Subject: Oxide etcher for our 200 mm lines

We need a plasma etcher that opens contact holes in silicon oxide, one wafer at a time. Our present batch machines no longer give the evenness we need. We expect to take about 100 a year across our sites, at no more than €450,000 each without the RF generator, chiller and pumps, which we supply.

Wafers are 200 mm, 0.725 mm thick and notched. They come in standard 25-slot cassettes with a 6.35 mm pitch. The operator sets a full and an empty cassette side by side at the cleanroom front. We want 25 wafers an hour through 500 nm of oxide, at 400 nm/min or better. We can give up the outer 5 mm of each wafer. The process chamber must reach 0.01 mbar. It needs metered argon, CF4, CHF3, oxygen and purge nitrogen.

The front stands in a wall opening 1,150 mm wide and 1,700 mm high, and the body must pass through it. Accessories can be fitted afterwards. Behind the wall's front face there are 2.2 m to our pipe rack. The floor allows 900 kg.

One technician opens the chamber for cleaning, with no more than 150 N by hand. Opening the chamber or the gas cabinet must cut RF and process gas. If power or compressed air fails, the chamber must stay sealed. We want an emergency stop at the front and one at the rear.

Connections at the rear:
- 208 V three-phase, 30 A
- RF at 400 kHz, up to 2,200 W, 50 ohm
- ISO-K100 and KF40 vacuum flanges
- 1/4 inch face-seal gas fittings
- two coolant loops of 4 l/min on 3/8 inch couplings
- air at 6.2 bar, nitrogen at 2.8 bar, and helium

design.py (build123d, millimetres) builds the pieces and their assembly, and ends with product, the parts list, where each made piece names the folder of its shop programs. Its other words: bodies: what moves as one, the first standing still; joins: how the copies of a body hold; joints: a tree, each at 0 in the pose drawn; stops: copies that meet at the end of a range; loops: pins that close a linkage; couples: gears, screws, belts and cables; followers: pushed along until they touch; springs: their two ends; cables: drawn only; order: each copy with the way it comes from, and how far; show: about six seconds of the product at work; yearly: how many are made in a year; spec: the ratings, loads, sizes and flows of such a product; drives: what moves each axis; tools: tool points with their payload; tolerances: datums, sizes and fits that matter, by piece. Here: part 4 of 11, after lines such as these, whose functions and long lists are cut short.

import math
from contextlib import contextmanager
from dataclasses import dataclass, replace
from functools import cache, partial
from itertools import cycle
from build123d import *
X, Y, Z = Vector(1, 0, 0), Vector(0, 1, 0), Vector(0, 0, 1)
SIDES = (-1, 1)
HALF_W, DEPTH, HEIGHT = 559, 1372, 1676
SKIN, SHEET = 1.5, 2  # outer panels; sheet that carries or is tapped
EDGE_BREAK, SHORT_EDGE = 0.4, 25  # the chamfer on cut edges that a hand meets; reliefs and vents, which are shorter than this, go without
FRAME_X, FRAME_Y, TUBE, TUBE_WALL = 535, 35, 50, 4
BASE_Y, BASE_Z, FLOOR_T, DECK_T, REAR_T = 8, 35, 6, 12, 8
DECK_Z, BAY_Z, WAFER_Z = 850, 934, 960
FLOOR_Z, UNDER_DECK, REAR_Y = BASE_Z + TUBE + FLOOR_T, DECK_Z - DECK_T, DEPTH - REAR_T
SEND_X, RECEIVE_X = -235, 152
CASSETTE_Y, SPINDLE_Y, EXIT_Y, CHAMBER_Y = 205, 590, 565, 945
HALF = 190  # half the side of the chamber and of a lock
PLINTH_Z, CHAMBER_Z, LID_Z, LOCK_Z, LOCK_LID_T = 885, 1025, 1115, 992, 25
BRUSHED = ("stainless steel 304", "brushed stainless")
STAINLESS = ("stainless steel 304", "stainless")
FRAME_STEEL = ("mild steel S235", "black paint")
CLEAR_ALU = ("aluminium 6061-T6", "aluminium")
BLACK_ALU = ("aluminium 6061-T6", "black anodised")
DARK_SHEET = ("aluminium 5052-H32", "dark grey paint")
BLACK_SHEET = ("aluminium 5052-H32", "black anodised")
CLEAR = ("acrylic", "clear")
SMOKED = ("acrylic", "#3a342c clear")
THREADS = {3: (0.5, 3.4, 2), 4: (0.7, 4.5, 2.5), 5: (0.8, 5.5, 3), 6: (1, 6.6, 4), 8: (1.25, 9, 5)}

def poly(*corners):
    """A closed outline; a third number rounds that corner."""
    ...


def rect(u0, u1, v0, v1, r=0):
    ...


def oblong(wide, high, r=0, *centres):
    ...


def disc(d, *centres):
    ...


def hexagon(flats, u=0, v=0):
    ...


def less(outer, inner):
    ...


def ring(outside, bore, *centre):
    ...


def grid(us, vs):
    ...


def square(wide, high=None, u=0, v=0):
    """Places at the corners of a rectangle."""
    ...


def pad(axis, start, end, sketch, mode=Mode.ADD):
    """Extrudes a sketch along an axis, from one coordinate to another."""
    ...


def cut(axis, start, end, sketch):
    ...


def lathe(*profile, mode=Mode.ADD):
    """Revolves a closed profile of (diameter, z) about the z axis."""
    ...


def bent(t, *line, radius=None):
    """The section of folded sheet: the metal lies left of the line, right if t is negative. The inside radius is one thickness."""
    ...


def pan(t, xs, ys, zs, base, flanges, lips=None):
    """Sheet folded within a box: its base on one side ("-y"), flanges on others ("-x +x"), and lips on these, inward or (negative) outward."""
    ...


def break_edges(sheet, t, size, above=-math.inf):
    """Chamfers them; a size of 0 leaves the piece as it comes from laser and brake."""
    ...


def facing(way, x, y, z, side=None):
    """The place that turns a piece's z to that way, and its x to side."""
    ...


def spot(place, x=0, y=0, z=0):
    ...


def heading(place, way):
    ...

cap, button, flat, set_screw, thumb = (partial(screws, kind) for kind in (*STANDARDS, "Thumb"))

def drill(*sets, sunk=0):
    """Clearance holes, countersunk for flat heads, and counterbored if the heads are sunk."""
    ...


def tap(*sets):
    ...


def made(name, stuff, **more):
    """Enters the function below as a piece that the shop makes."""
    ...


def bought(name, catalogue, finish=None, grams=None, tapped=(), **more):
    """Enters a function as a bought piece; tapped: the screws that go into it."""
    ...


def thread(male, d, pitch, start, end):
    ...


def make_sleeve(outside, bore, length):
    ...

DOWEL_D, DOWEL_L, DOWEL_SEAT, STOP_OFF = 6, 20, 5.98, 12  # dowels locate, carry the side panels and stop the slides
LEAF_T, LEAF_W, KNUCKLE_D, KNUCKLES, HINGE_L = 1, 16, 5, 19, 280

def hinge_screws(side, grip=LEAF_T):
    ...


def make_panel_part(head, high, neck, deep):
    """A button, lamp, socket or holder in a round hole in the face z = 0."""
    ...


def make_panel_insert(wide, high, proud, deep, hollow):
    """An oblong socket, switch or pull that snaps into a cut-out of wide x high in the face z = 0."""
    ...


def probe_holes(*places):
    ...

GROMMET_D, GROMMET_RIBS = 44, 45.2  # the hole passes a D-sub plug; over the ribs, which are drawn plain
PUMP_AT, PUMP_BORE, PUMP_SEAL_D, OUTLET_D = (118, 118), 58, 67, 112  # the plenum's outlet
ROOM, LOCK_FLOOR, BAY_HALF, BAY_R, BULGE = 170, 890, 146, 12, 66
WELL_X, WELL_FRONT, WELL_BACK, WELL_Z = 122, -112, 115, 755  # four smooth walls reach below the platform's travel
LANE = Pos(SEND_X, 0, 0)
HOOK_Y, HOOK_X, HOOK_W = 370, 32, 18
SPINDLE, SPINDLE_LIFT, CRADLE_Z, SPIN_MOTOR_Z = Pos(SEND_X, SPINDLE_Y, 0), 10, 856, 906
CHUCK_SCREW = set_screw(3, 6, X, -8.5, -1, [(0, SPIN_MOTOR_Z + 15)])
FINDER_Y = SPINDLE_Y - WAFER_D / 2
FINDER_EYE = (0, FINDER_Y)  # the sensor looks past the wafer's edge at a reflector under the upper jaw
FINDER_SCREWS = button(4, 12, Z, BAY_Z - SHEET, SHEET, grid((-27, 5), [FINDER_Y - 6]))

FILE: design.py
@made("Spindle chuck", ("PEEK", "white plastic"))
def make_spindle_chuck():
    top = WAFER_Z - 4
    with BuildPart() as chuck:
        lathe((5, SPIN_MOTOR_Z + 10), (19, SPIN_MOTOR_Z + 10), (19, top - 8), (25, top - 8), (25, top), (21, top), (21, top - 0.5), (3, top - 0.5), (3, SPIN_MOTOR_Z + 20), (5, SPIN_MOTOR_Z + 20))
        tap(CHUCK_SCREW)
    return chuck.part


@made("Notch finder", BLACK_ALU)
def make_notch_finder():
    with BuildPart() as finder:
        pad(Y, FINDER_Y - 8, FINDER_Y + 8, poly((12, BAY_Z), (12, 954), (-104, 954, 4), (-104, 971, 4), (12, 971), (12, 997, 6), (-116, 997, 6), (-116, 946, 6), (-37, 946, 3), (-37, BAY_Z)))
        pad(Y, FINDER_Y - 20, FINDER_Y - 8, rect(-37, 12, BAY_Z, 946))
        cut(Z, BAY_Z, 954, disc(8, FINDER_EYE))
        tap(FINDER_SCREWS)
    return finder.part


# ---------------------------------------------------------------- Front
JAMB_X, SPLIT_Z, LINTEL_Z, SKIRT_Z = 470, 882, 1321, 60
RECESS_X, RECESS_Z = -16, 1592
RETURN_Y, JAMB_Y, COLUMN_Y, SOFFIT_Z = 31, 70, 152, 1305
OVER_SOFFIT = SOFFIT_Z + 10  # the cut edges of bulkhead and bezel are broken from here up
BULKHEAD_Y = COLUMN_Y + SHEET
COLUMN_WAYS = [(110, 1620), (110, 1000)]  # cables to the computer, and to the buttons
BULKHEAD_WAYS = [(-100, 1550), (365, 1473)]  # from the computer, and to the port plate
BEZEL_Y, SCREEN_AT, SCREEN_W, SCREEN_H, DISK_AT = 12, (216, 1461), 304, 228, (427, 1456)
CONTROL_X, CONTROL_Y, STOP_AT = 362, 55, (415, 1062)
STOP_HOLE, STOP_NOTCH, STOP_NOTCH_END = 22.3, 3.2, 13  # panel hole IEC 60947-5-1, with its key notch
FRONT_BUTTONS = {"White button": grid((417, 447), [1252]), "Green button": [(417, 1224)], "Red button": [(417, 1195)], "Key switch": [(417, 1162)]}
ROCKER_AT, FRONT_JACKS = (417, 1132), [(394, 961), (437, 961)]
SOUNDER_AT, FASCIA_HOLES, FASCIA_SQUARE, FASCIA_PLATE_AT = (-254, 1529), [(-155, 1556), (514, 1355)], (-155, 1504), (-437, 1551)  # cut-outs for a sounder and its controls
SILL_Y, TRIM_W, TRIM_FOOT = 92, 52, 28
TRAY_X, TRAY_Z, TRAY_Y, TRAY_TOP, TRAY_BRACKETS = (52, 554), 834, -212, 906, (97, 486)
KEYBOARD_AT, TRACKBALL_AT = (250, -118), (500, -124)
COMPUTER_BOX, FAN_AT, LATCH_AT = ((-524, -58), (BULKHEAD_Y, 232), (SOFFIT_Z + 2, HEIGHT)), (-205, 1575), (-451, 1493)
SCREEN_BOX, SCREEN_TRAY = ((-52, HALF_W), (BULKHEAD_Y, 400), (1353, HEIGHT)), ((-30, 530), (BULKHEAD_Y, 400 - SHEET), (1327, 1375))
PORT_PLATE, GRIP_X = (201, 1473), (-418, -133)
GRIP_SCREWS = button(4, 8, -Z, HEIGHT + SHEET, SHEET, grid((GRIP_X[0] + 30, GRIP_X[1] - 30), [194]))
COLUMN_SCREWS = [button(6, 12, Y, FRAME_Y - SHEET, SHEET, grid([side * 510], (140, 720))) for side in SIDES]
RAIL_SCREWS = [cap(5, 35, Y, 7, FRAME_Y - 7, [(side * 515, 866)]) for side in SIDES]
PANEL_SCREWS = button(4, 12, Y, 0, SKIN, grid((-540, -278, -16), [866]))
TRAY_SCREWS = button(6, 12, Y, -SHEET, SHEET + SKIN, grid((130, 470), [866]))
SILL_SCREWS = button(4, 8, -Z, DECK_Z + SKIN, SKIN, grid((-336, 278), [78]))

BULKHEAD_SCREWS = button(4, 8, -Y, BULKHEAD_Y, SHEET, grid((-541, 541), (1320, 1490, 1640)))
JAMB_SCREWS = [button(4, 8, X * side, side * JAMB_X, SKIN, grid([63], (1000, 1270))) for side in SIDES]
CONTROL_SCREWS = button(4, 8, -Y, BULKHEAD_Y, SHEET, grid([490], (1030, 1270)))
TRIM_SCREWS = [button(4, 8, X * -side, side * (HALF_W + SKIN), SKIN, grid([52], (200, 900, 1600))) for side in SIDES]
TOP_TRIM_SCREWS = button(4, 8, -Z, HEIGHT + SKIN, SKIN, grid((-400, 0, 400), [52]))
BEZEL_SCREWS = button(4, 8, -Y, BULKHEAD_Y, SHEET, grid((-2, 456), (1390, 1560)))
BRACKET_SCREWS = button(4, 8, -Y, BULKHEAD_Y, SHEET, square(180, 80, *SCREEN_AT))
VESA_SCREWS = button(4, 8, -Y, BEZEL_Y + 40 + 2 * SHEET, SHEET, square(100, 100, *SCREEN_AT))
DISK_T, DISK_W, DISK_Y = 25.4, 101.6, (BEZEL_Y - 1, BEZEL_Y + 144)  # drive bay 3.5 inch, with side holes M3 that lie 90 apart and 5 above the bottom
DISK_SCREWS = [button(3, 5, Z * -side, DISK_AT[1] + side * (DISK_W / 2 + SHEET), SHEET, grid([DISK_AT[0] + DISK_T / 2 - 5], (DISK_Y[0] + 25, DISK_Y[0] + 115))) for side in SIDES]
DISK_BRACKET_X, DISK_PLUGS = DISK_AT[0] - 18, {50: DISK_AT[1] - 12, 11: DISK_AT[1] + 34}  # the data and the power plug, by their width
DISK_BRACKET_SCREWS = button(4, 8, -Y, BULKHEAD_Y, SHEET, grid([DISK_BRACKET_X - 11], (DISK_AT[1] - 34, DISK_AT[1] + 34)))
COMPUTER_SCREWS = button(4, 8, Y, COLUMN_Y, SHEET, square(300, 130, -290, 1425))
COMPUTER_BOX_SCREWS = button(4, 8, Y, COLUMN_Y, SHEET, grid((-440, -110), (SOFFIT_Z + 14, HEIGHT - 12)))
SCREEN_TRAY_SCREWS = button(4, 8, -Y, BULKHEAD_Y + SHEET, SHEET, grid((40, 420), [1350]))
SCREEN_BOX_SCREWS = button(4, 8, -Y, SCREEN_BOX[1][1], SHEET, grid((0, 160, 320), [1364]))
FAN_SCREWS = button(4, 12, -Z, 1.5, 1.5 + SHEET, square(82.5))
FAN = facing(Y, FAN_AT[0], COMPUTER_BOX[1][1], FAN_AT[1])
PORT_SCREWS = button(4, 8, -X, HALF_W + 1, 1, [(PORT_PLATE[0] + 24, PORT_PLATE[1] - 44), (PORT_PLATE[0] - 24, PORT_PLATE[1] + 46)])


def column(side):
    line = [(490, FRAME_Y - SHEET), (HALF_W, FRAME_Y - SHEET), (HALF_W, COLUMN_Y), (JAMB_X + SKIN, COLUMN_Y), (JAMB_X + SKIN, 56)]
    pad(Z, SKIRT_Z, HEIGHT - 2 * SHEET, bent(side * SHEET, *[(side * x, y) for x, y in line]))
    cut(Z, SKIRT_Z, DECK_Z + 1, rect(side * 460, side * (FRAME_X + 1), FRAME_Y + 1, BULKHEAD_Y))
    cut(Z, SKIRT_Z, FLOOR_Z, rect(side * 460, side * (FRAME_X + 1), 0, BULKHEAD_Y))
    cut(X, side * JAMB_X, side * (JAMB_X + 4), disc(GROMMET_D, *COLUMN_WAYS[:1 + (side > 0)]))
    drill(COLUMN_SCREWS[side > 0], RAIL_SCREWS[side > 0])
    tap(BULKHEAD_SCREWS, JAMB_SCREWS[side > 0], TRIM_SCREWS[side > 0])


@made("Left column", BRUSHED)
def make_left_column(edge_break=EDGE_BREAK):
    with BuildPart() as piece:
        column(-1)
        break_edges(piece, SHEET, edge_break)
    return piece.part


@made("Right column", BRUSHED)
def make_right_column(edge_break=EDGE_BREAK):
    with BuildPart() as piece:
        column(1)
        tap(CONTROL_SCREWS)
        break_edges(piece, SHEET, edge_break)
    return piece.part


@made("Front rail", CLEAR_ALU)
def make_front_rail():
    with BuildPart() as rail:
        pad(X, -552, 552, rect(SKIN, FRAME_Y - SHEET, 856, 876))
        drill(*RAIL_SCREWS, sunk=6)
        tap(PANEL_SCREWS, TRAY_SCREWS)
    return rail.part


@made("Lower panel", BRUSHED)
def make_lower_panel(edge_break=EDGE_BREAK):
    with BuildPart() as panel:
        pan(SKIN, (-HALF_W, HALF_W), (0, RETURN_Y), (SKIRT_Z, SPLIT_Z - 1), "-y", "-x +x +z")
        drill(PANEL_SCREWS, TRAY_SCREWS)
        break_edges(panel, SKIN, edge_break)
    return panel.part


@made("Fascia", BRUSHED)
def make_fascia(edge_break=EDGE_BREAK):
    edge, foot = 2 * SKIN, SPLIT_Z + 1
    with BuildPart() as fascia:
        pan(SKIN, (-HALF_W, HALF_W), (0, RETURN_Y), (foot, HEIGHT), "-y", "-x +x +z")
        cut(Y, 0, SKIN, poly((-JAMB_X - edge, foot), (JAMB_X + edge, foot), (JAMB_X + edge, RECESS_Z + SKIN), (RECESS_X - edge, RECESS_Z + SKIN),
                             (RECESS_X - edge, LINTEL_Z + SKIN), (-JAMB_X - edge, LINTEL_Z + SKIN)))
        for x, side, low, high, deep in ((-JAMB_X, -1, foot, LINTEL_Z, JAMB_Y), (JAMB_X, 1, foot, RECESS_Z, JAMB_Y), (RECESS_X, -1, LINTEL_Z + SKIN, RECESS_Z, RETURN_Y)):
            pad(Z, low, high, bent(-side * SKIN, (x + side * 6, 0), (x, 0), (x, deep)))
        cut(Y, 0, SKIN, disc(44, SOUNDER_AT) + disc(3, *square(40, 40, *SOUNDER_AT)) + disc(15, *FASCIA_HOLES) + oblong(14, 14, 0, FASCIA_SQUARE))
        drill(*JAMB_SCREWS)
        break_edges(fascia, SKIN, edge_break)
    return fascia.part


@made("Fascia plate", STAINLESS)
def make_fascia_plate():
    with BuildPart() as plate:
        pad(Y, -SKIN, 0, oblong(88, 88, 5, FASCIA_PLATE_AT))
    return plate.part


@made("Lintel strip", BRUSHED)
def make_lintel_strip(edge_break=EDGE_BREAK):
    with BuildPart() as strip:  # welded under the fascia's edge, and ground flush
        pad(Z, LINTEL_Z, LINTEL_Z + SKIN, rect(-JAMB_X - SKIN, RECESS_X - 2 * SKIN, 0, JAMB_Y))
        break_edges(strip, SKIN, edge_break)
    return strip.part


@made("Recess strip", BRUSHED)
def make_recess_strip(edge_break=EDGE_BREAK):
    with BuildPart() as strip:
        pad(Z, RECESS_Z, RECESS_Z + SKIN, rect(RECESS_X - 2 * SKIN, JAMB_X + 2 * SKIN, 0, RETURN_Y))
        break_edges(strip, SKIN, edge_break)
    return strip.part


@made("Sill", BRUSHED)
def make_sill(edge_break=EDGE_BREAK):
    with BuildPart() as sill:
        pad(X, 0.5 - JAMB_X, JAMB_X - 0.5, bent(-SKIN, (0, SPLIT_Z + 1), (66, BAY_Z), (SILL_Y, BAY_Z), (SILL_Y, DECK_Z), (68, DECK_Z)))
        cut(Z, BAY_Z - SKIN, BAY_Z, disc(9, *[(p.X, p.Y) for p in SILL_SCREWS.points]))
        drill(SILL_SCREWS)
        break_edges(sill, SKIN, edge_break)
    return sill.part


@made("Bulkhead", BRUSHED)
def make_bulkhead(edge_break=EDGE_BREAK):
    with BuildPart() as bulkhead:
        pad(X, -HALF_W, HALF_W, bent(-SHEET, (RETURN_Y + 1, HEIGHT), (BULKHEAD_Y, HEIGHT), (BULKHEAD_Y, SOFFIT_Z + 2 * SHEET)))
        pad(X, 1 - JAMB_X, JAMB_X - 1, bent(-SHEET, (BULKHEAD_Y, SOFFIT_Z + 10), (BULKHEAD_Y, SOFFIT_Z), (JAMB_Y, SOFFIT_Z), (JAMB_Y, LINTEL_Z - 1)))
        cut(X, RECESS_X - 2, JAMB_X, rect(JAMB_Y, JAMB_Y + 6, SOFFIT_Z, LINTEL_Z))
        cut(Y, COLUMN_Y, BULKHEAD_Y, disc(GROMMET_D, *BULKHEAD_WAYS) + oblong(DISK_T + 4, DISK_W + 4, 2, DISK_AT))
        drill(BULKHEAD_SCREWS, BEZEL_SCREWS, DISK_BRACKET_SCREWS, COMPUTER_SCREWS, COMPUTER_BOX_SCREWS, BRACKET_SCREWS)
        tap(TOP_TRIM_SCREWS, SCREEN_TRAY_SCREWS)
        break_edges(bulkhead, SHEET, edge_break, OVER_SOFFIT)
    return bulkhead.part


@made("Screen bezel", DARK_SHEET)
def make_screen_bezel(edge_break=EDGE_BREAK):
    left, right, foot = RECESS_X + 1, JAMB_X - 1, SOFFIT_Z + SHEET + 0.5
    with BuildPart() as bezel:
        pan(SHEET, (left, right), (BEZEL_Y, COLUMN_Y), (foot + 2 * SHEET, RECESS_Z - 1), "-y", "-x +x", {"-x": 22, "+x": 22})
        pad(X, left + 2 * SHEET, right - 2 * SHEET, bent(SHEET, (BEZEL_Y, foot + 8), (BEZEL_Y, foot), (JAMB_Y + 8, foot)))
        cut(Y, BEZEL_Y, BEZEL_Y + SHEET, oblong(SCREEN_W, SCREEN_H, 2, SCREEN_AT) + oblong(26.5, 102.5, 0, DISK_AT))
        tap(BEZEL_SCREWS)
        break_edges(bezel, SHEET, edge_break, OVER_SOFFIT)
    return bezel.part


@bought("Screen", "open-frame touch screen 15 inch, 24 V 20 W, VESA 100", "#cfd8f5 plastic", 2600, [VESA_SCREWS])
def make_screen():
    with BuildPart() as screen:
        pad(Y, BEZEL_Y + SHEET, BEZEL_Y + SHEET + 40, oblong(SCREEN_W + 30, SCREEN_H + 24, 3, SCREEN_AT))
        tap(VESA_SCREWS)
    return screen.part


@made("Screen bracket", STAINLESS)
def make_screen_bracket():
    x, z = SCREEN_AT
    with BuildPart() as bracket:
        pan(SHEET, (x - 75, x + 75), (BEZEL_Y + SHEET + 40, COLUMN_Y), (z - 62, z + 62), "-y", "-x +x", {"-x": -26, "+x": -26})
        drill(VESA_SCREWS)
        tap(BRACKET_SCREWS)
    return bracket.part


@bought("Disk drive", "floppy disk drive 3.5 inch, 5 V", "black plastic", 400, DISK_SCREWS)
def make_disk_drive():
    x, z = DISK_AT
    with BuildPart() as drive:
        pad(Y, *DISK_Y, oblong(DISK_T, DISK_W, 0, DISK_AT))
        cut(Y, BEZEL_Y - 1, BEZEL_Y + 8, oblong(4, 91, 0, (x - 3, z)))
        cut(Y, BEZEL_Y - 1, BEZEL_Y + 3, oblong(14, 32, 2, (x - 2, z)))
        pad(Y, BEZEL_Y - 4, BEZEL_Y, oblong(5, 12, 0, (x + 7, z + 32)))
        cut(Y, DISK_Y[1] - 8, DISK_Y[1], [oblong(7, wide, 0, (x, level))[0] for wide, level in DISK_PLUGS.items()])
        tap(*DISK_SCREWS)
    return drive.part


@made("Disk bracket", STAINLESS)
def make_disk_bracket():
    (x, z), web, half = DISK_AT, DISK_BRACKET_X, DISK_W / 2 + SHEET
    with BuildPart() as bracket:
        pan(SHEET, (web, x + DISK_T / 2 + 2), (DISK_Y[0] + 15, COLUMN_Y - 10), (z - half, z + half), "-x", "-z +z")
        pad(Z, z - half + 2 * SHEET, z + half - 2 * SHEET, bent(SHEET, (web + SHEET, COLUMN_Y - 12), (web + SHEET, COLUMN_Y), (web - 18, COLUMN_Y)))
        drill(*DISK_SCREWS)
        tap(DISK_BRACKET_SCREWS)
    return bracket.part


def stop_hole(u, v):
    return disc(STOP_HOLE, (u, v)) + rect(u - STOP_NOTCH / 2, u + STOP_NOTCH / 2, v, v + STOP_NOTCH_END)


@made("Control panel", BRUSHED)
def make_control_panel(edge_break=EDGE_BREAK):
    with BuildPart() as panel:
        pad(Z, BAY_Z + 1, SOFFIT_Z - 0.5, bent(-SHEET, (JAMB_X - 0.5, CONTROL_Y), (CONTROL_X, CONTROL_Y), (CONTROL_X, BULKHEAD_Y), (502, BULKHEAD_Y)))
        cut(Y, CONTROL_Y, CONTROL_Y + SHEET, disc(16, *[p for places in FRONT_BUTTONS.values() for p in places], *FRONT_JACKS) + stop_hole(*STOP_AT) + oblong(13, 19, 0, ROCKER_AT))
        cut(Y, COLUMN_Y, BULKHEAD_Y, disc(16, tuple(BAY_CATCH.position)[::2]))
        probe_holes(BAY_SWITCH)
        drill(CONTROL_SCREWS)
        break_edges(panel, SHEET, edge_break)
    return panel.part


def make_stop_button():
    with BuildPart() as stop:
        lathe((0, -47), (21, -47), (23.1, -SHEET - 0.1), (22, -SHEET - 0.1), (22, 3), (29.5, 3), (29.5, 20), (60, 20), (60, 34, 6), (0, 38))
    return stop.part


@bought("Stop guard", "guard ring with back plate for an emergency stop, yellow plastic", "#e8cc18 plastic", 90)
def make_stop_guard():
    with BuildPart() as guard:
        pad(Z, 0, 1, less(oblong(88, 96, 4), disc(23.3)))
        lathe((23.3, 1), (80, 1), (92, 40), (84, 40), (74, 3), (23.3, 3))
        pad(Z, -SHEET, 0, oblong(STOP_NOTCH - 0.1, 1.1, 0, (0, STOP_NOTCH_END - 0.7)))  # the key
    return guard.part


bought("Stop button", "emergency stop, 60 mm head, 2 NC", "#d8302c plastic", 90)(make_stop_button)
for colour in ("White", "Green", "Red"):
    bought(f"{colour} button", f"panel push button 16 mm, {colour.lower()}, lit 24 V", f"{colour.lower()} plastic", 12)(make_panel_part, 22, 9, 16, 28)
bought("Key switch", "key switch 16 mm, two positions", "chrome", 25)(make_panel_part, 22, 12, 16, 28)
bought("Round socket", "circular panel socket 16 mm with plug", "black plastic", 20)(make_panel_part, 22, 18, 16, 14)
bought("Pilot lamp", "pilot lamp 10 mm, red, 24 V", "red plastic", 5)(make_panel_part, 16, 8, 10, 18)
bought("Rocker switch", "rocker switch 13 x 19, snap-in", "black plastic", 6)(make_panel_insert, 13, 19, 3, 16, 1)
bought("Data socket", "D-sub socket 15, snap-in", "stainless", 10)(make_panel_insert, 30, 10, 5, 10, 4)
bought("Flush pull", "flush pull 100 x 50, snap-in", "black plastic", 30)(make_panel_insert, 100, 50, 2, 18, 18)
bought("Flush latch", "flush paddle latch 48 x 82, snap-in", "black plastic", 45)(make_panel_insert, 48, 82, 3, 12, 7)


@bought("Hose union", "bulkhead hose union 3/8, stainless", "stainless", 60)
def make_hose_union():
    with BuildPart() as union:
        lathe((0, -14), (15, -14), (16.8, -SHEET - 0.1), (15.8, -SHEET - 0.1), (15.8, 23), (13, 26), (0, 26))
        pad(Z, 0, 7, hexagon(21))
        pad(Z, 11, 22, hexagon(19))
        cut(Z, -14, 26, disc(7))
    return union.part


@made("Keyboard tray", BRUSHED)
def make_keyboard_tray(edge_break=EDGE_BREAK):
    with BuildPart() as tray:
        pad(X, *TRAY_X, bent(-SHEET, (-60, TRAY_TOP), (0, TRAY_TOP), (0, TRAY_Z - SHEET), (TRAY_Y + SHEET, TRAY_Z - SHEET), (TRAY_Y + SHEET, TRAY_Z - 16)))
        drill(TRAY_SCREWS)
        break_edges(tray, SHEET, edge_break)
    return tray.part


@made("Tray bracket", BRUSHED)
def make_tray_bracket():
    with BuildPart() as bracket:
        pad(X, -SHEET / 2, SHEET / 2, poly((-5, TRAY_Z - SHEET), (-190, TRAY_Z - SHEET), (-190, TRAY_Z - 22), (-22, 686), (0, 686), (0, TRAY_Z - 8)))
    return bracket.part


@bought("Keyboard", "compact keyboard 380 x 160, 5 V", "black plastic", 650)
def make_keyboard():
    keys = [(u, v) for u, v in grid([19 * k - 171 for k in range(19)], [21 * k - 58 for k in range(6)]) if v > -50 or not -100 < u < 5]
    with BuildPart() as keyboard:
        pad(Z, 0, 14, oblong(380, 160, 8))
        pad(Z, 14, 21, oblong(15, 16, 0, *keys) + oblong(110, 16, 0, (-47.5, -58)))
    return keyboard.part


TRACKBALL, BALL_D, BALL_AT = "wired trackball, 5 V", 38, (0, 40, 30)


@bought("Trackball case", TRACKBALL, "grey plastic", 110)
def make_trackball_case():
    with BuildPart() as case:
        for z, wide, long, shift in ((0, 38, 78, 0), (14, 40, 80, 0), (28, 31, 70, -2), (38, 13, 28, -20)):
            with BuildSketch(Plane((0, shift, z))):
                Ellipse(wide, long)
        loft()
        with Locations(BALL_AT):
            Sphere(BALL_D / 2, mode=Mode.SUBTRACT)
        cut(Z, BALL_AT[2], 2 * BALL_D, disc(BALL_D + 1, BALL_AT[:2]))
    return case.part


@bought("Trackball ball", TRACKBALL, "#901820 plastic", 35)
def make_trackball_ball():
    with BuildPart() as ball:
        with Locations(BALL_AT):
            Sphere(BALL_D / 2)
    return ball.part


def side_trim(side):
    top = HEIGHT + TRIM_W
    pad(Z, TRIM_FOOT, top, bent(-side * SKIN, (side * (HALF_W + TRIM_W), RETURN_Y - 6), (side * HALF_W, RETURN_Y - 6), (side * HALF_W, 64)))
    cut(Y, 0, 70, poly((side * HALF_W, HEIGHT - 0.5), (side * (HALF_W + 4), HEIGHT - 0.5), (side * (HALF_W + 4), HEIGHT + 3.5), (side * (HALF_W + TRIM_W), top - 0.5), (side * (HALF_W + TRIM_W), top), (side * HALF_W, top)))
    drill(TRIM_SCREWS[side > 0])


@made("Left trim", BRUSHED)
def make_left_trim(edge_break=EDGE_BREAK):
    with BuildPart() as trim:
        side_trim(-1)
        break_edges(trim, SKIN, edge_break)
    return trim.part


@made("Right trim", BRUSHED)
def make_right_trim(edge_break=EDGE_BREAK):
    with BuildPart() as trim:
        side_trim(1)
        break_edges(trim, SKIN, edge_break)
    return trim.part


@made("Top trim", BRUSHED)
def make_top_trim(edge_break=EDGE_BREAK):
    reach = HALF_W + TRIM_W
    with BuildPart() as trim:
        pad(X, -reach, reach, bent(SKIN, (RETURN_Y - 6, HEIGHT + TRIM_W), (RETURN_Y - 6, HEIGHT), (64, HEIGHT)))
        for side in SIDES:
            cut(Y, 0, 70, poly((side * (HALF_W + 3.5), HEIGHT), (side * (HALF_W + 3.5), HEIGHT + 3.5), (side * reach, HEIGHT + TRIM_W), (side * reach, HEIGHT)))
        drill(TOP_TRIM_SCREWS)
        break_edges(trim, SKIN, edge_break)
    return trim.part


@made("Computer cover", DARK_SHEET)
def make_computer_cover(edge_break=EDGE_BREAK):
    back = COMPUTER_BOX[1][1]
    vents = grid(range(-460, -99, 15), (1632, 1644)) + grid(range(-314, -139, 15), (1342, 1354))
    with BuildPart() as cover:
        pan(SHEET, *COMPUTER_BOX, "+y", "-x +x -z +z", {"-z": 20, "+z": 20})
        cut(Y, back - SHEET, back, oblong(10, 5, 0, *vents) + disc(88, FAN_AT) + oblong(48, 82, 0, LATCH_AT))
        drill(FAN_SCREWS.at(FAN))
        tap(COMPUTER_BOX_SCREWS, GRIP_SCREWS)
        break_edges(cover, SHEET, edge_break)
    return cover.part


@bought("Cover grip", "ledge handle 285, aluminium", "black anodised", 90)
def make_cover_grip():
    back = COMPUTER_BOX[1][1] - 6
    with BuildPart() as grip:
        pad(X, *GRIP_X, bent(SHEET, (back - 40, HEIGHT), (back - 18, HEIGHT), (back - 18, HEIGHT + 8), (back, HEIGHT + 8)))
        drill(GRIP_SCREWS)
    return grip.part


@bought("Computer", "industrial box computer 330 x 160 x 55, 24 V 60 W", "aluminium", 3500, [COMPUTER_SCREWS])
def make_computer():
    with BuildPart() as computer:
        pad(Y, BULKHEAD_Y, BULKHEAD_Y + 55, oblong(330, 160, 4, (-290, 1425)))
        cut(Y, BULKHEAD_Y + 45, BULKHEAD_Y + 55, oblong(8, 160, 0, *grid(range(-430, -149, 20), [1425])))
        tap(COMPUTER_SCREWS)
    return computer.part


@bought("Fan", "case fan 92 mm with M4 inserts, 24 V 3 W", "black plastic", 100, [FAN_SCREWS])
def make_fan():
    with BuildPart() as fan:
        pad(Z, -SHEET - 25, -SHEET, less(oblong(92, 92, 4), disc(88.2)) + disc(37))
        pad(Z, -SHEET - 25, -SHEET - 22, oblong(90, 4) + oblong(4, 90))
        extrude([Pos(0, 0, -13) * Rot(0, 0, 360 * k / 7) * Rot(40, 0, 0) * rect(16, 42, -9, 9)[0] for k in range(7)], 1)
        tap(FAN_SCREWS)
    return fan.part


@bought("Fan guard", "wire finger guard 92", "chrome", 25)
def make_fan_guard():
    with BuildPart() as guard:
        pad(Z, 0, 1.5, [face for d in (30, 46, 62, 78, 92) for face in ring(d, d - 3)] + disc(20))
        pad(Z, 0, 1.5, [Rot(0, 0, turn) * oblong(116, 2)[0] for turn in (45, 135)] + disc(10, *square(82.5)))
        drill(FAN_SCREWS)
    return guard.part


@made("Screen tray", BRUSHED)
def make_screen_tray():
    with BuildPart() as tray:
        pan(SHEET, *SCREEN_TRAY, "-z", "-x +x -y +y")
        drill(SCREEN_TRAY_SCREWS)
        tap(SCREEN_BOX_SCREWS, PANE_TOP_SCREWS)
    return tray.part


@made("Screen cover", BRUSHED)
def make_screen_cover(edge_break=EDGE_BREAK):
    (left, right), (front, back), (foot, top) = SCREEN_BOX
    eave, ridge = top - 41, back - 66
    with BuildPart() as cover:
        pan(SHEET, (left, right), (front, back), (foot, eave - 3), "+y", "-x +x")
        pad(X, left + 2 * SHEET, right - 2 * SHEET, bent(SHEET, (back, eave - 10), (back, eave), (ridge, top), (front, top)))
        for x in (left, right - SHEET):
            pad(X, x, x + SHEET, poly((front, eave - 3), (back - 2 * SHEET, eave - 3), (back - 2 * SHEET, eave + 1), (ridge, top), (front, top)))
        cut(X, right - SHEET, right, oblong(56, 76, 2, PORT_PLATE))
        drill(SCREEN_BOX_SCREWS)
        tap(PORT_SCREWS)
        break_edges(cover, SHEET, edge_break)
    return cover.part


@bought("Port plate", "interface plate 70 x 105 with five sockets", "white paint", 90)
def make_port_plate():
    y, z = PORT_PLATE
    sockets = ((18, 12, y - 15, z + 32), (12, 30, y + 18, z + 24), (22, 11, y - 13, z + 10), (44, 10, y - 3, z - 13), (38, 13, y - 7, z - 35))
    with BuildPart() as plate:
        pad(X, HALF_W, HALF_W + 1, oblong(70, 105, 2, PORT_PLATE))
        pad(X, HALF_W + 1, HALF_W + 6, [oblong(w, h, 3, (u, v))[0] for w, h, u, v in sockets])
        cut(X, HALF_W + 1, HALF_W + 6, [oblong(w - 3, h - 3, 2, (u, v))[0] for w, h, u, v in sockets])
        drill(PORT_SCREWS)
    return plate.part


# ---------------------------------------------------------------- Cassette bay: decks, hood, pane and door
GLAZING_T, PANE_T, TAPPED_PANE_T = 4, 6, 8  # acrylic
BAY_FRONT, BAY_BACK, BAY_RIGHT, GATE_NOTCH = SILL_Y + 1, 734, 408, 12
SLOT_X = (SEND_X + HOOK_X - 11, SEND_X + HOOK_X + 11)
WELL_END = CASSETTE_Y + WELL_BACK
PERFORATION, PERFORATION_PITCH, PERFORATED_Y = 6, 8, (362, 718)
SEND_POSTS, RECEIVE_POSTS = [(-420, 180), (-420, 705), (-290, 345)], [(-30, 120), (-15, 340), (340, 120), (340, 335)]
DECK_POST_SCREW = cap(6, 30, Z, UNDER_DECK, DECK_T, [(0, 0)])
HOOD_X, HOOD_Y, HOOD_Z = (-452, -40), (BULKHEAD_Y + 2, 741), (1296, 1168)
HOOD_WALLS = [Pos(HOOD_X[0], 0), Pos(HOOD_X[1] - PANE_T, 0)]
HOOD_TABS, TAB_L, TAB_H = (200, 300), 30, 5  # the hood stands in slots of the decks; it lifts out of them, and slides out through the front
PANE_X, PANE_Y, PANE_TOP, BORDER = (RECEIVE_X - HALF, 392), EXIT_Y - HALF, 1324, 18  # the pane stands clear of the lock's lid
PANE_SCREWS = button(4, 12, Y, PANE_Y - SHEET, SHEET, grid((PANE_X[0] + BORDER / 2, PANE_X[1] - BORDER / 2), [960]))
PANE_TOP_SCREWS = button(4, 8, Z, SCREEN_TRAY[2][0] - SHEET, SHEET, grid((10, 360), [PANE_Y - 14]))
DOOR_X, DOOR_Y, DOOR_Z, KNOB_AT = 402, (BULKHEAD_Y + 6, 350), (1022, 1320), (190, 1150)
BAY_SWITCH = facing(Y, DOOR_X - 2, DOOR_Y[0], 1100)  # its ball bears on the door's edge
BAY_CATCH, CATCH_GAP = facing(-Y, DOOR_X - 5, DOOR_Y[0], KNOB_AT[1]), 0.15  # the magnet pulls on the door's frame
BAY_HINGE = facing(Z, DOOR_X, DOOR_Y[1] + 0.5, DOOR_Z[0] + 10, -Y)
BAY_HINGE_SCREWS = [hinge_screws(side, LEAF_T + GLAZING_T) for side in SIDES]  # through the acrylic into its frame
KNOB_SCREW = button(4, 12, X, DOOR_X - GLAZING_T, GLAZING_T, [KNOB_AT])


def screw_holes(*sets):
    return [hole for s in sets for hole in disc(THREADS[s.d][1], *[(p.X, p.Y) for p in s.points])]


def hood_slots(wall):
    cut(Z, BAY_Z - SHEET, BAY_Z, oblong(PANE_T + 0.6, TAB_L + 0.6, 0, *grid([wall.position.X + PANE_T / 2], HOOD_TABS)))


def perforated(left, right):
    rise = PERFORATION_PITCH * math.sin(math.pi / 3)
    return [(x + PERFORATION_PITCH / 2 * (k % 2), PERFORATED_Y[0] + k * rise) for k in range(int((PERFORATED_Y[1] - PERFORATED_Y[0]) / rise) + 1)
            for x in range(left, right, PERFORATION_PITCH)]


@made("Send deck", BRUSHED)
def make_send_deck(edge_break=EDGE_BREAK):
    holes = [(x, y) for x, y in perforated(-360, -223) if math.hypot(x - SEND_X, y - SPINDLE_Y) > 18 and not (x > SEND_X - 40 and -24 < y - FINDER_Y < 12)]
    outline = poly((1 - JAMB_X, BAY_FRONT), (SEND_X - WELL_X, BAY_FRONT), (SEND_X - WELL_X, WELL_END), (SLOT_X[0], WELL_END), (SLOT_X[0], BAY_BACK - GATE_NOTCH),
                   (SEND_X - 27, BAY_BACK - GATE_NOTCH), (SEND_X - 27, BAY_BACK), (-480, BAY_BACK), (-480, HOOD_Y[0]), (1 - JAMB_X, HOOD_Y[0]))
    with BuildPart() as deck:
        pad(Y, HOOD_Y[0], BAY_BACK, bent(SHEET, (-478, BAY_Z), (-492, BAY_Z), (-492, DECK_Z + 1)))
        pad(Z, BAY_Z - SHEET, BAY_Z, less(outline, disc(26, (SEND_X, SPINDLE_Y)) + oblong(12, 4, 2, (SEND_X, FINDER_Y + 1)) + screw_holes(FINDER_SCREWS.at(LANE)) + disc(PERFORATION, *holes)))
        hood_slots(HOOD_WALLS[0])
        break_edges(deck, SHEET, edge_break)
    return deck.part


@made("Receive deck", BRUSHED)
def make_receive_deck(edge_break=EDGE_BREAK):
    gate_y, lock_x = EXIT_Y - HALF - 21, RECEIVE_X - HALF - 1
    outline = poly((SEND_X + WELL_X, BAY_FRONT), (RECEIVE_X - WELL_X, BAY_FRONT), (RECEIVE_X - WELL_X, WELL_END), (RECEIVE_X + WELL_X, WELL_END), (RECEIVE_X + WELL_X, BAY_FRONT),
                   (BAY_RIGHT - 6, BAY_FRONT), (BAY_RIGHT - 6, gate_y), (RECEIVE_X + 27, gate_y), (RECEIVE_X + 27, gate_y - GATE_NOTCH), (RECEIVE_X - 27, gate_y - GATE_NOTCH), (RECEIVE_X - 27, gate_y),
                   (lock_x, gate_y), (lock_x, BAY_BACK), (SLOT_X[1], BAY_BACK), (SLOT_X[1], WELL_END), (SEND_X + WELL_X, WELL_END))
    with BuildPart() as deck:
        pad(Y, HOOD_Y[0], gate_y, bent(SHEET, (BAY_RIGHT - 8, BAY_Z - SHEET), (BAY_RIGHT, BAY_Z - SHEET), (BAY_RIGHT, DOOR_Z[0] - 6)))
        pad(Z, BAY_Z - SHEET, BAY_Z, less(outline, disc(PERFORATION, *perforated(-181, -105))))
        hood_slots(HOOD_WALLS[1])
        break_edges(deck, SHEET, edge_break)
    return deck.part


@made("Deck post", STAINLESS)
def make_deck_post():
    with BuildPart() as post:
        lathe((0, DECK_Z), (16, DECK_Z), (16, BAY_Z - SHEET), (11, BAY_Z - SHEET), (11, BAY_Z - 12), (0, BAY_Z - 12))
        tap(DECK_POST_SCREW)
    return post.part


def hood_roof():
    return [(HOOD_Y[0], HOOD_Z[0]), (HOOD_Y[1], HOOD_Z[1]), (HOOD_Y[1], LOCK_Z)]


@made("Hood roof", SMOKED)
def make_hood_roof():
    with BuildPart() as roof:
        pad(X, HOOD_X[0] + PANE_T, HOOD_X[1] - PANE_T, bent(-PANE_T, *hood_roof()))
    return roof.part


@made("Hood wall", SMOKED)
def make_hood_wall():
    with BuildPart() as wall:
        pad(X, 0, PANE_T, poly((HOOD_Y[0], BAY_Z), hood_roof()[0], (*hood_roof()[1], 2 * PANE_T), (HOOD_Y[1], BAY_Z)))
        pad(X, 0, PANE_T, oblong(TAB_L, 2 * TAB_H, 2, *grid(HOOD_TABS, [BAY_Z])))
    return wall.part


@made("Bay pane", CLEAR)
def make_bay_pane():
    with BuildPart() as pane:
        pad(Z, LOCK_Z + LOCK_LID_T + 12, PANE_TOP, bent(-GLAZING_T, (PANE_X[0], PANE_Y + GLAZING_T), (DOOR_X, PANE_Y + GLAZING_T), (DOOR_X, DOOR_Y[1] + 1)))
        drill(BAY_HINGE_SCREWS[0].at(BAY_HINGE))
    return pane.part


@made("Bay door", CLEAR)
def make_bay_door():
    with BuildPart() as door:
        pad(X, DOOR_X - GLAZING_T, DOOR_X, rect(*DOOR_Y, *DOOR_Z, 3))
        drill(KNOB_SCREW)
        drill(BAY_HINGE_SCREWS[1].at(BAY_HINGE))
    return door.part


@made("Pane frame", BLACK_SHEET)
def make_pane_frame(edge_break=EDGE_BREAK):
    (left, right), foot, top = PANE_X, DOOR_Z[0] + 4, SCREEN_TRAY[2][0]
    with BuildPart() as frame:  # hangs from the screen's tray; two legs steady it on the lock's face
        pad(X, left, right, bent(SHEET, (PANE_Y, PANE_SCREWS.points[0].Z - 12), (PANE_Y, top), (PANE_Y - 24, top)))
        cut(Y, PANE_Y - SHEET, PANE_Y, rect(left + BORDER, right - BORDER, foot + BORDER, PANE_TOP - BORDER, 3) + rect(left + BORDER, right - BORDER, BAY_Z, foot, 3))
        cut(Y, PANE_Y - SHEET, PANE_Y, oblong(4.5, 9, 2.25, *[(p.X, p.Z) for p in PANE_SCREWS.points]))
        pad(Z, foot, DOOR_Z[1], bent(-SHEET, (right - SHEET, PANE_Y), (DOOR_X - GLAZING_T, PANE_Y), (DOOR_X - GLAZING_T, DOOR_Y[1] + 2)))
        drill(PANE_TOP_SCREWS)
        tap(BAY_HINGE_SCREWS[0].at(BAY_HINGE))
        break_edges(frame, SHEET, edge_break)
    return frame.part


@made("Door frame", FRAME_STEEL)
def make_door_frame(edge_break=EDGE_BREAK):
    (front, back), (foot, top) = DOOR_Y, DOOR_Z
    with BuildPart() as frame:
        pad(X, DOOR_X - GLAZING_T - SHEET, DOOR_X - GLAZING_T, less(rect(front, back, foot, top, 3), rect(front + BORDER, back - BORDER, foot + BORDER, top - BORDER, 3)))
        tap(BAY_HINGE_SCREWS[1].at(BAY_HINGE))
        break_edges(frame, SHEET, edge_break)
    return frame.part


@bought("Door knob", "ball knob 25, M4", "black plastic", 10, threads=thread(False, 4, 0.7, 0, 11))
def make_door_knob():
    with BuildPart() as knob:
        lathe((4, 0), (12, 0), (12, 6), (26, 8, 5), (26, 26, 9), (0, 26), (0, 11), (4, 11))
    return knob.part


# ---------------------------------------------------------------- Sides: panels, valve cover, service screen
PANEL_Y, PANEL_Z, PULLS = (BULKHEAD_Y, DEPTH), (55, 836), grid((-323, 323), [777])
PANEL_MID, PANEL_HALF = sum(PANEL_Y) / 2, (PANEL_Y[1] - PANEL_Y[0]) / 2
SIDE_PANELS = {"right": Pos(0, PANEL_MID, 0), "left": Pos(0, PANEL_MID, 0) * Rot(0, 0, 180)}
STRIP_Z = 821  # pegs, catches and switch meet a strip under the panel's top lip
PEGS, CATCHES = grid((-500, 500), (72, STRIP_Z)), grid((-200, 200), [STRIP_Z])
PEG_HOLE, LOW_PEG_HOLE, PANEL_SWITCH = DOWEL_D + 0.6, DOWEL_D + 3, (0, STRIP_Z)  # the upper pegs carry; the lower holes take up the welded frame's stray
PANEL_EARTH = cap(5, 12, Z, PANEL_Z[0], SKIN, [((FRAME_X + HALF_W) / 2, -330)])
VALVE_COVER = ((RECEIVE_X + HALF + BULGE + 3, 531), (BULKHEAD_Y + 4, 762), (871, 997))
VALVE_WINDOW, GAUGE_AT = (510, 943), (672, 962)
VALVE_KNOB = thumb(4, 8, -Z, VALVE_COVER[2][1], 0, [(452, 749)])  # the cover is lifted by it
VALVE_HINGES = [facing(Y, VALVE_COVER[0][1], y, VALVE_COVER[2][0] - 0.5, Z) for y in (sum(VALVE_COVER[1]) / 2 - HINGE_L - 0.5, sum(VALVE_COVER[1]) / 2 + 0.5)]
HINGE_RAIL_SCREWS = button(4, 8, -Z, DECK_Z + SHEET, SHEET, grid([516], (250, 670)))
MANIFOLD_SCREWS = cap(5, 35, -Z, DECK_Z + 25, 25, grid([470], (405, 615)))
AIR_STATIONS, AIR_PORT_X, AIR_PORT_Z = range(422, 599, 16), 502, (DECK_Z + 60, DECK_Z + 80)
AIR_DUMP = (441, 440)  # the manifold's inlet valve
REGULATOR_SCREWS = button(4, 8, -Z, DECK_Z + 4, 4, grid([497], (645, 699)))
POLE_AT, POLE_TOP, ARM_Z, MONITOR_Z = (-728, 770), 1290, 990, 1315
POLE_FOOT = (-500, 800)
POLE_FOOT_SCREWS = cap(8, 30, -Z, DECK_Z + 20, 20, grid([-467], (POLE_FOOT[1] - 22, POLE_FOOT[1] + 22)))
VALVE_HINGE_SCREWS = hinge_screws(-1)
bought("Panel catch", "magnetic catch in a threaded barrel M16 x 1, 10 long, 40 N", "stainless", 12, threads=thread(True, 16, 1, 0, 10))(make_sleeve, 16, 0, 10)


@made("Side panel", BRUSHED)
def make_side_panel(edge_break=EDGE_BREAK):
    foot, top = PANEL_Z
    with BuildPart() as panel:
        pad(Y, 2 * SKIN - PANEL_HALF, PANEL_HALF - 2 * SKIN, bent(SKIN, (FRAME_X, foot + 28), (FRAME_X, foot), (HALF_W, foot), (HALF_W, top), (FRAME_X, top + 14), (FRAME_X, top - 5)))
        pan(SKIN, (FRAME_X + SKIN + 0.5, HALF_W), (-PANEL_HALF, PANEL_HALF), (foot + 2 * SKIN, top - 2 * SKIN), "+x", "-y +y")
        cut(X, HALF_W - SKIN, HALF_W, oblong(100, 50, 0, *PULLS))
        cut(X, FRAME_X, FRAME_X + SKIN, disc(LOW_PEG_HOLE, *PEGS[::2]))
        drill(PANEL_EARTH)
        break_edges(panel, SKIN, edge_break)
    return panel.part

@made("Catch striker", ("stainless steel 430", "stainless"))
def make_catch_striker():
    with BuildPart() as striker:  # the magnets pull on this, not on the panel
        pad(X, FRAME_X + SKIN, FRAME_X + SKIN + SHEET, less(rect(-520, 520, STRIP_Z - 11, STRIP_Z + 22, 2), disc(PEG_HOLE, *[(y, z - (PEG_HOLE - DOWEL_D) / 2) for y, z in PEGS[1::2]])))
    return striker.part


@made("Valve cover", BRUSHED)
def make_valve_cover(edge_break=EDGE_BREAK):
    face = VALVE_COVER[0][1]
    with BuildPart() as cover:
        pan(SKIN, *VALVE_COVER, "+x", "+y +z")
        cut(X, face - SKIN, face, oblong(204, 83, 3, VALVE_WINDOW) + disc(48, GAUGE_AT))
        tap(VALVE_KNOB)
        break_edges(cover, SKIN, edge_break)
    return cover.part


@made("Valve window", CLEAR)
def make_valve_window():
    face = VALVE_COVER[0][1] - SKIN
    with BuildPart() as window:
        pad(X, face - 3, face, oblong(224, 99, 4, VALVE_WINDOW))
    return window.part


@made("Hinge rail", BRUSHED)
def make_hinge_rail(edge_break=EDGE_BREAK):
    face = VALVE_COVER[0][1]
    with BuildPart() as rail:
        pad(Y, *VALVE_COVER[1], bent(SHEET, (face - 24, DECK_Z), (face, DECK_Z), (face, VALVE_COVER[2][0] - 1)))
        drill(HINGE_RAIL_SCREWS)
        tap(*map(VALVE_HINGE_SCREWS.at, VALVE_HINGES))
        break_edges(rail, SHEET, edge_break)
    return rail.part


@bought("Air manifold", "solenoid valve manifold with soft-start and dump valve, 12 stations 5/2, those of the four doors bistable, two with vacuum ejectors, 24 V 1 W each", "dark grey plastic", 1500)
def make_air_manifold():
    with BuildPart() as manifold:
        pad(Z, DECK_Z, DECK_Z + MANIFOLD_SCREWS.grip, rect(455, 500, 398, 622, 2))
        pad(Z, DECK_Z + MANIFOLD_SCREWS.grip, DECK_Z + 105, oblong(34, 15, 0, *grid([472], AIR_STATIONS)))
        pad(Z, DECK_Z, DECK_Z + 70, oblong(30, 40, 3, AIR_DUMP))
        pad(X, 489, AIR_PORT_X, disc(9, *grid(AIR_STATIONS, AIR_PORT_Z)))
        drill(MANIFOLD_SCREWS)
    return manifold.part


@bought("Air regulator", "regulator 1/4 for air or nitrogen, with gauge 0 to 10 bar, on a foot", "black plastic", 350)
def make_air_regulator():
    y, z = GAUGE_AT
    with BuildPart() as regulator:
        pad(Z, DECK_Z, DECK_Z + 4, oblong(18, 66, 3, (497, y)))
        pad(Z, DECK_Z + 4, z + 15, oblong(18, 36, 4, (497, y)))
        pad(X, 506, 526, disc(42, GAUGE_AT))
        cut(X, 524, 526, disc(37, GAUGE_AT))
        drill(REGULATOR_SCREWS)
    return regulator.part


MONITOR_SCREWS = button(4, 12, -Y, POLE_AT[1] - 19, 4, square(75, 75, POLE_AT[0], MONITOR_Z - 50)[1::2])


@bought("Monitor arm", "monitor arm with pole 45 and keyboard shelf, VESA 75", "light grey paint", 4200)
def make_monitor_arm():
    x, y = POLE_AT
    with BuildPart() as arm:
        pad(Z, DECK_Z, DECK_Z + 20, rect(-530, -456, POLE_FOOT[1] - 35, POLE_FOOT[1] + 35, 8))
        pad(Z, DECK_Z + 20, ARM_Z, disc(40, POLE_FOOT))
        pad(Z, ARM_Z - 25, ARM_Z, rect(x - 110, POLE_FOOT[0] + 24, y - 24, POLE_FOOT[1] + 24, 22))
        pad(Z, ARM_Z, POLE_TOP, disc(45, POLE_AT))
        pad(Y, y - 23, y - 19, oblong(92, 92, 6, (x, MONITOR_Z - 50)))
        pad(Z, ARM_Z - 45, ARM_Z - 25, rect(x - 230, x - 60, y - 120, y + 120, 8))
        drill(MONITOR_SCREWS, POLE_FOOT_SCREWS)
    return arm.part


@bought("Service monitor", "touch monitor 10.4 inch, 24 V 12 W, VESA 75", "white plastic", 1900, [MONITOR_SCREWS])
def make_service_monitor():
    x, back = POLE_AT[0] - 8, POLE_AT[1] - 23
    with BuildPart() as monitor:
        pad(Y, back - 38, back, oblong(236, 220, 14, (x, MONITOR_Z)))
        cut(Y, back - 38, back - 36, oblong(211, 158, 0, (x, MONITOR_Z + 8)))
        cut(Y, back - 2, back, oblong(4, 4, 0, *grid([x + 9 * k for k in range(-9, 10)], [MONITOR_Z + rise for rise in (-48, -38, -28, 64, 74, 84)])))
        tap(MONITOR_SCREWS)
    return monitor.part


# ---------------------------------------------------------------- Rear console
CONSOLE_X, CONSOLE_Y, CONSOLE_TOP = (-HALF_W, -10), (1152, 1405), 1125
CONSOLE_WAIST, CONSOLE_EAVE, CONSOLE_RIDGE, CONSOLE_SEAMS = 1001, 1048, 1295, (-452, -55)
CONSOLE_CHIN = [(DEPTH + 2, 745), (CONSOLE_Y[1], 812)]
CONSOLE_ROOF = [(CONSOLE_Y[1], CONSOLE_WAIST + 0.5), (CONSOLE_Y[1], CONSOLE_EAVE), (CONSOLE_RIDGE, CONSOLE_TOP), (CONSOLE_Y[0] - SHEET, CONSOLE_TOP), (CONSOLE_Y[0] - SHEET, CONSOLE_TOP - 30)]
CONSOLE_WINDOW, CONSOLE_LAMP, CONSOLE_ROCKER, MONITOR_WAY = (-320, 907), (-470, 1030), (-104, 1018), (-470, 930)
SLOPE = facing(Vector(0, CONSOLE_TOP - CONSOLE_EAVE, CONSOLE_Y[1] - CONSOLE_RIDGE).normalized(), -505, CONSOLE_Y[1], CONSOLE_EAVE, -X)
REAR_STOP, REAR_BUTTONS = (0, 82), {"Green button": [(-28, 17)], "Red button": [(0, 17)], "Key switch": [(28, 17)]}
TOP_BUTTONS = [(-520, 1190), (-525, 1225)]
CONSOLE_SCREWS = button(6, 12, -Z, DECK_Z + SHEET, SHEET, grid((-430, -295, -25), [CONSOLE_Y[0] + 16]))
CONSOLE_EARTH = cap(5, 12, Y, CONSOLE_Y[0], SHEET, [(-525, 900)])
CONSOLE_RIBS, RIB_W, RIB_L = (CONSOLE_SEAMS[0] + 9, CONSOLE_SEAMS[1] - 9), 18, 126
CONSOLE_LID_SCREWS = [button(4, 8, -Y, CONSOLE_Y[1], SHEET, grid((*CONSOLE_RIBS, sum(CONSOLE_RIBS) / 2), [CONSOLE_WAIST + 10])),
                      button(4, 8, -Z, 0, SHEET, grid([SLOPE.position.X - x for x in CONSOLE_RIBS], (14, RIB_L - 8))).at(SLOPE)]
SWITCH_PANEL_SCREWS = button(4, 8, -Y, CONSOLE_Y[1], SHEET, grid((-548, -478), [CONSOLE_WAIST + 10]))
CONSOLE_ROW, CONSOLE_PANE_Z = range(-548, -67, 160), (820, 985)
CONSOLE_STRIP_SCREWS = button(4, 8, -Y, CONSOLE_Y[1], SHEET, grid(CONSOLE_ROW, [CONSOLE_WAIST - 8]))
CONSOLE_WINDOW_SCREWS = button(4, 12, -Y, CONSOLE_Y[1], SHEET, grid(CONSOLE_ROW, [827]) + grid([CONSOLE_WINDOW[0] + u for u in (-200, 0, 200)], (836, 978)))
SUPPLY_AT = [(-400, 1242), (-172, 1290)]
SUPPLY_SCREWS = cap(4, 16, Z, -DECK_T, DECK_T, [(-75, 25), (75, 25)])


@made("Console front", BRUSHED)
def make_console_front(edge_break=EDGE_BREAK):
    front = CONSOLE_Y[0]
    with BuildPart() as wall:
        pad(X, CONSOLE_X[0] + SHEET, CONSOLE_X[1] - SHEET, bent(SHEET, (front, CONSOLE_TOP - 5), (front, DECK_Z), (front + 27, DECK_Z)))
        cut(Y, front, front + 27, rect(-278, -36, DECK_Z - 5, 950, 4))  # room for the flap's actuator
        cut(Y, front, front + SHEET, disc(10, CONSOLE_LAMP) + disc(GROMMET_D, MONITOR_WAY))
        drill(CONSOLE_SCREWS, CONSOLE_EARTH)
        break_edges(wall, SHEET, edge_break)
    return wall.part


@made("Console back", BRUSHED)
def make_console_back(edge_break=EDGE_BREAK):
    back = CONSOLE_Y[1]
    with BuildPart() as wall:
        pad(X, CONSOLE_X[0] + SHEET, CONSOLE_X[1] - SHEET, bent(SHEET, *CONSOLE_CHIN, (back, CONSOLE_WAIST)))
        cut(Y, back - SHEET, back, oblong(440, 128, 3, CONSOLE_WINDOW))
        drill(CONSOLE_WINDOW_SCREWS, CONSOLE_STRIP_SCREWS)
        break_edges(wall, SHEET, edge_break)
    return wall.part


def console_cheek(*top):
    return poly((CONSOLE_Y[0], DECK_Z + 1), (DEPTH + 2, DECK_Z + 1), *CONSOLE_CHIN, *top, (CONSOLE_RIDGE, CONSOLE_TOP), (CONSOLE_Y[0], CONSOLE_TOP))


@made("Left console cheek", BRUSHED)
def make_left_console_cheek(edge_break=EDGE_BREAK):
    with BuildPart() as cheek:
        pad(X, CONSOLE_X[0], CONSOLE_X[0] + SHEET, console_cheek(CONSOLE_ROOF[1]))
        break_edges(cheek, SHEET, edge_break)
    return cheek.part


@made("Right console cheek", BRUSHED)
def make_right_console_cheek(edge_break=EDGE_BREAK):
    with BuildPart() as cheek:
        pad(X, CONSOLE_X[1] - SHEET, CONSOLE_X[1], console_cheek((CONSOLE_Y[1], CONSOLE_WAIST), (CONSOLE_RIDGE, CONSOLE_WAIST, 5)))
        break_edges(cheek, SHEET, edge_break)
    return cheek.part


@made("Console lid", BRUSHED)
def make_console_lid(edge_break=EDGE_BREAK):
    with BuildPart() as lid:
        pad(X, CONSOLE_SEAMS[0] + 0.5, CONSOLE_SEAMS[1], bent(SHEET, *CONSOLE_ROOF))
        cut(Y, CONSOLE_Y[1] - SHEET, CONSOLE_Y[1], oblong(19, 13, 0, CONSOLE_ROCKER))
        drill(*CONSOLE_LID_SCREWS)
        break_edges(lid, SHEET, edge_break)
    return lid.part


@made("Console switch panel", BRUSHED)
def make_console_switch_panel(edge_break=EDGE_BREAK):
    with BuildPart() as panel:
        pad(X, CONSOLE_X[0] + SHEET, CONSOLE_SEAMS[0] - 0.5, bent(SHEET, *CONSOLE_ROOF))
        extrude([SLOPE * hole for hole in stop_hole(*REAR_STOP) + disc(16, *[places[0] for places in REAR_BUTTONS.values()])], -SHEET - 1, mode=Mode.SUBTRACT)
        cut(Z, CONSOLE_TOP - SHEET, CONSOLE_TOP, disc(16, *TOP_BUTTONS))
        drill(SWITCH_PANEL_SCREWS)
        break_edges(panel, SHEET, edge_break)
    return panel.part


@made("Console window", ("acrylic", "#6f86a8 clear"))
def make_console_window():
    back = CONSOLE_Y[1] - SHEET
    with BuildPart() as window:
        pad(Y, back - TAPPED_PANE_T, back, rect(CONSOLE_X[0] + 3, CONSOLE_SEAMS[1] - 5, *CONSOLE_PANE_Z, 4))
        tap(CONSOLE_WINDOW_SCREWS)
    return window.part


@made("Console strip", STAINLESS)
def make_console_strip(edge_break=EDGE_BREAK):
    back, tip, rise = CONSOLE_Y[1] - SHEET, spot(SLOPE, 0, RIB_L, -SHEET), heading(SLOPE, Y)
    with BuildPart() as strip:
        pad(Y, back - SHEET, back, rect(CONSOLE_X[0] + 3, CONSOLE_SEAMS[1], CONSOLE_PANE_Z[1] + 1, CONSOLE_WAIST + 18))
        for x in CONSOLE_RIBS:
            pad(X, x - RIB_W / 2, x + RIB_W / 2, bent(SHEET, (back, CONSOLE_WAIST), (back, tip.Z + (back - tip.Y) * rise.Z / rise.Y), (tip.Y, tip.Z)))
        cut(Y, back - SHEET, back, oblong(26, 20, 0, CONSOLE_ROCKER))
        tap(*CONSOLE_LID_SCREWS, SWITCH_PANEL_SCREWS, CONSOLE_STRIP_SCREWS)
        break_edges(strip, SHEET, edge_break)
    return strip.part


def make_power_supply():
    with BuildPart() as supply:
        pad(Z, 0, 41, oblong(215, 124, 1))
        cut(Z, 16, 41, rect(92, 108, -50, 50))
        cut(Z, 39, 41, disc(56, (-50, 0)))
        tap(SUPPLY_SCREWS)
    return supply.part


bought("Control supply", "enclosed power supply with terminal cover, 24 V 600 W, 25 A", "aluminium", 950, [SUPPLY_SCREWS])(make_power_supply)
bought("Motor supply", "enclosed power supply with terminal cover, 48 V 600 W, 12.5 A", "aluminium", 950, [SUPPLY_SCREWS])(make_power_supply)

# ---------------------------------------------------------------- Pump line and gauges
VALVE_AT, VALVE_A, ISO_D, ISO_T, ISO_RECESS, ISO_WEB, THROTTLE_H = (405, CHAMBER_Y + PUMP_AT[1], 535), 108, 130, 12, 102, 3.9, 40  # ISO-K100 flange
OUTLET_X = RECEIVE_X + PUMP_AT[0]
THROTTLE_Z = VALVE_AT[2] + VALVE_A + ISO_WEB
PIPE_FOOT, PIPE_D, PIPE_WALL = THROTTLE_Z + THROTTLE_H + ISO_WEB, 63.5, 1.6
PIPE_ENDS = Vector(VALVE_AT[0], VALVE_AT[1], PIPE_FOOT + ISO_T), Vector(OUTLET_X, VALVE_AT[1], DECK_Z - 10)
SPOOL_Y, PORT_Y = VALVE_AT[1] + VALVE_A + ISO_WEB, 1450
ISO_JOINTS = [Pos(*VALVE_AT[:2], THROTTLE_Z - ISO_WEB / 2), Pos(*VALVE_AT[:2], PIPE_FOOT - ISO_WEB / 2), facing(Y, VALVE_AT[0], SPOOL_Y - ISO_WEB / 2, VALVE_AT[2])]
PORT_D, SADDLE_T = 101.6, 6  # the saddle takes the valves' weight and the foreline's pull of 830 N
SADDLE_SCREWS = button(6, 12, Y, REAR_Y - SADDLE_T, SADDLE_T, grid((VALVE_AT[0] - 77, VALVE_AT[0] + 77), [VALVE_AT[2] - 14]))
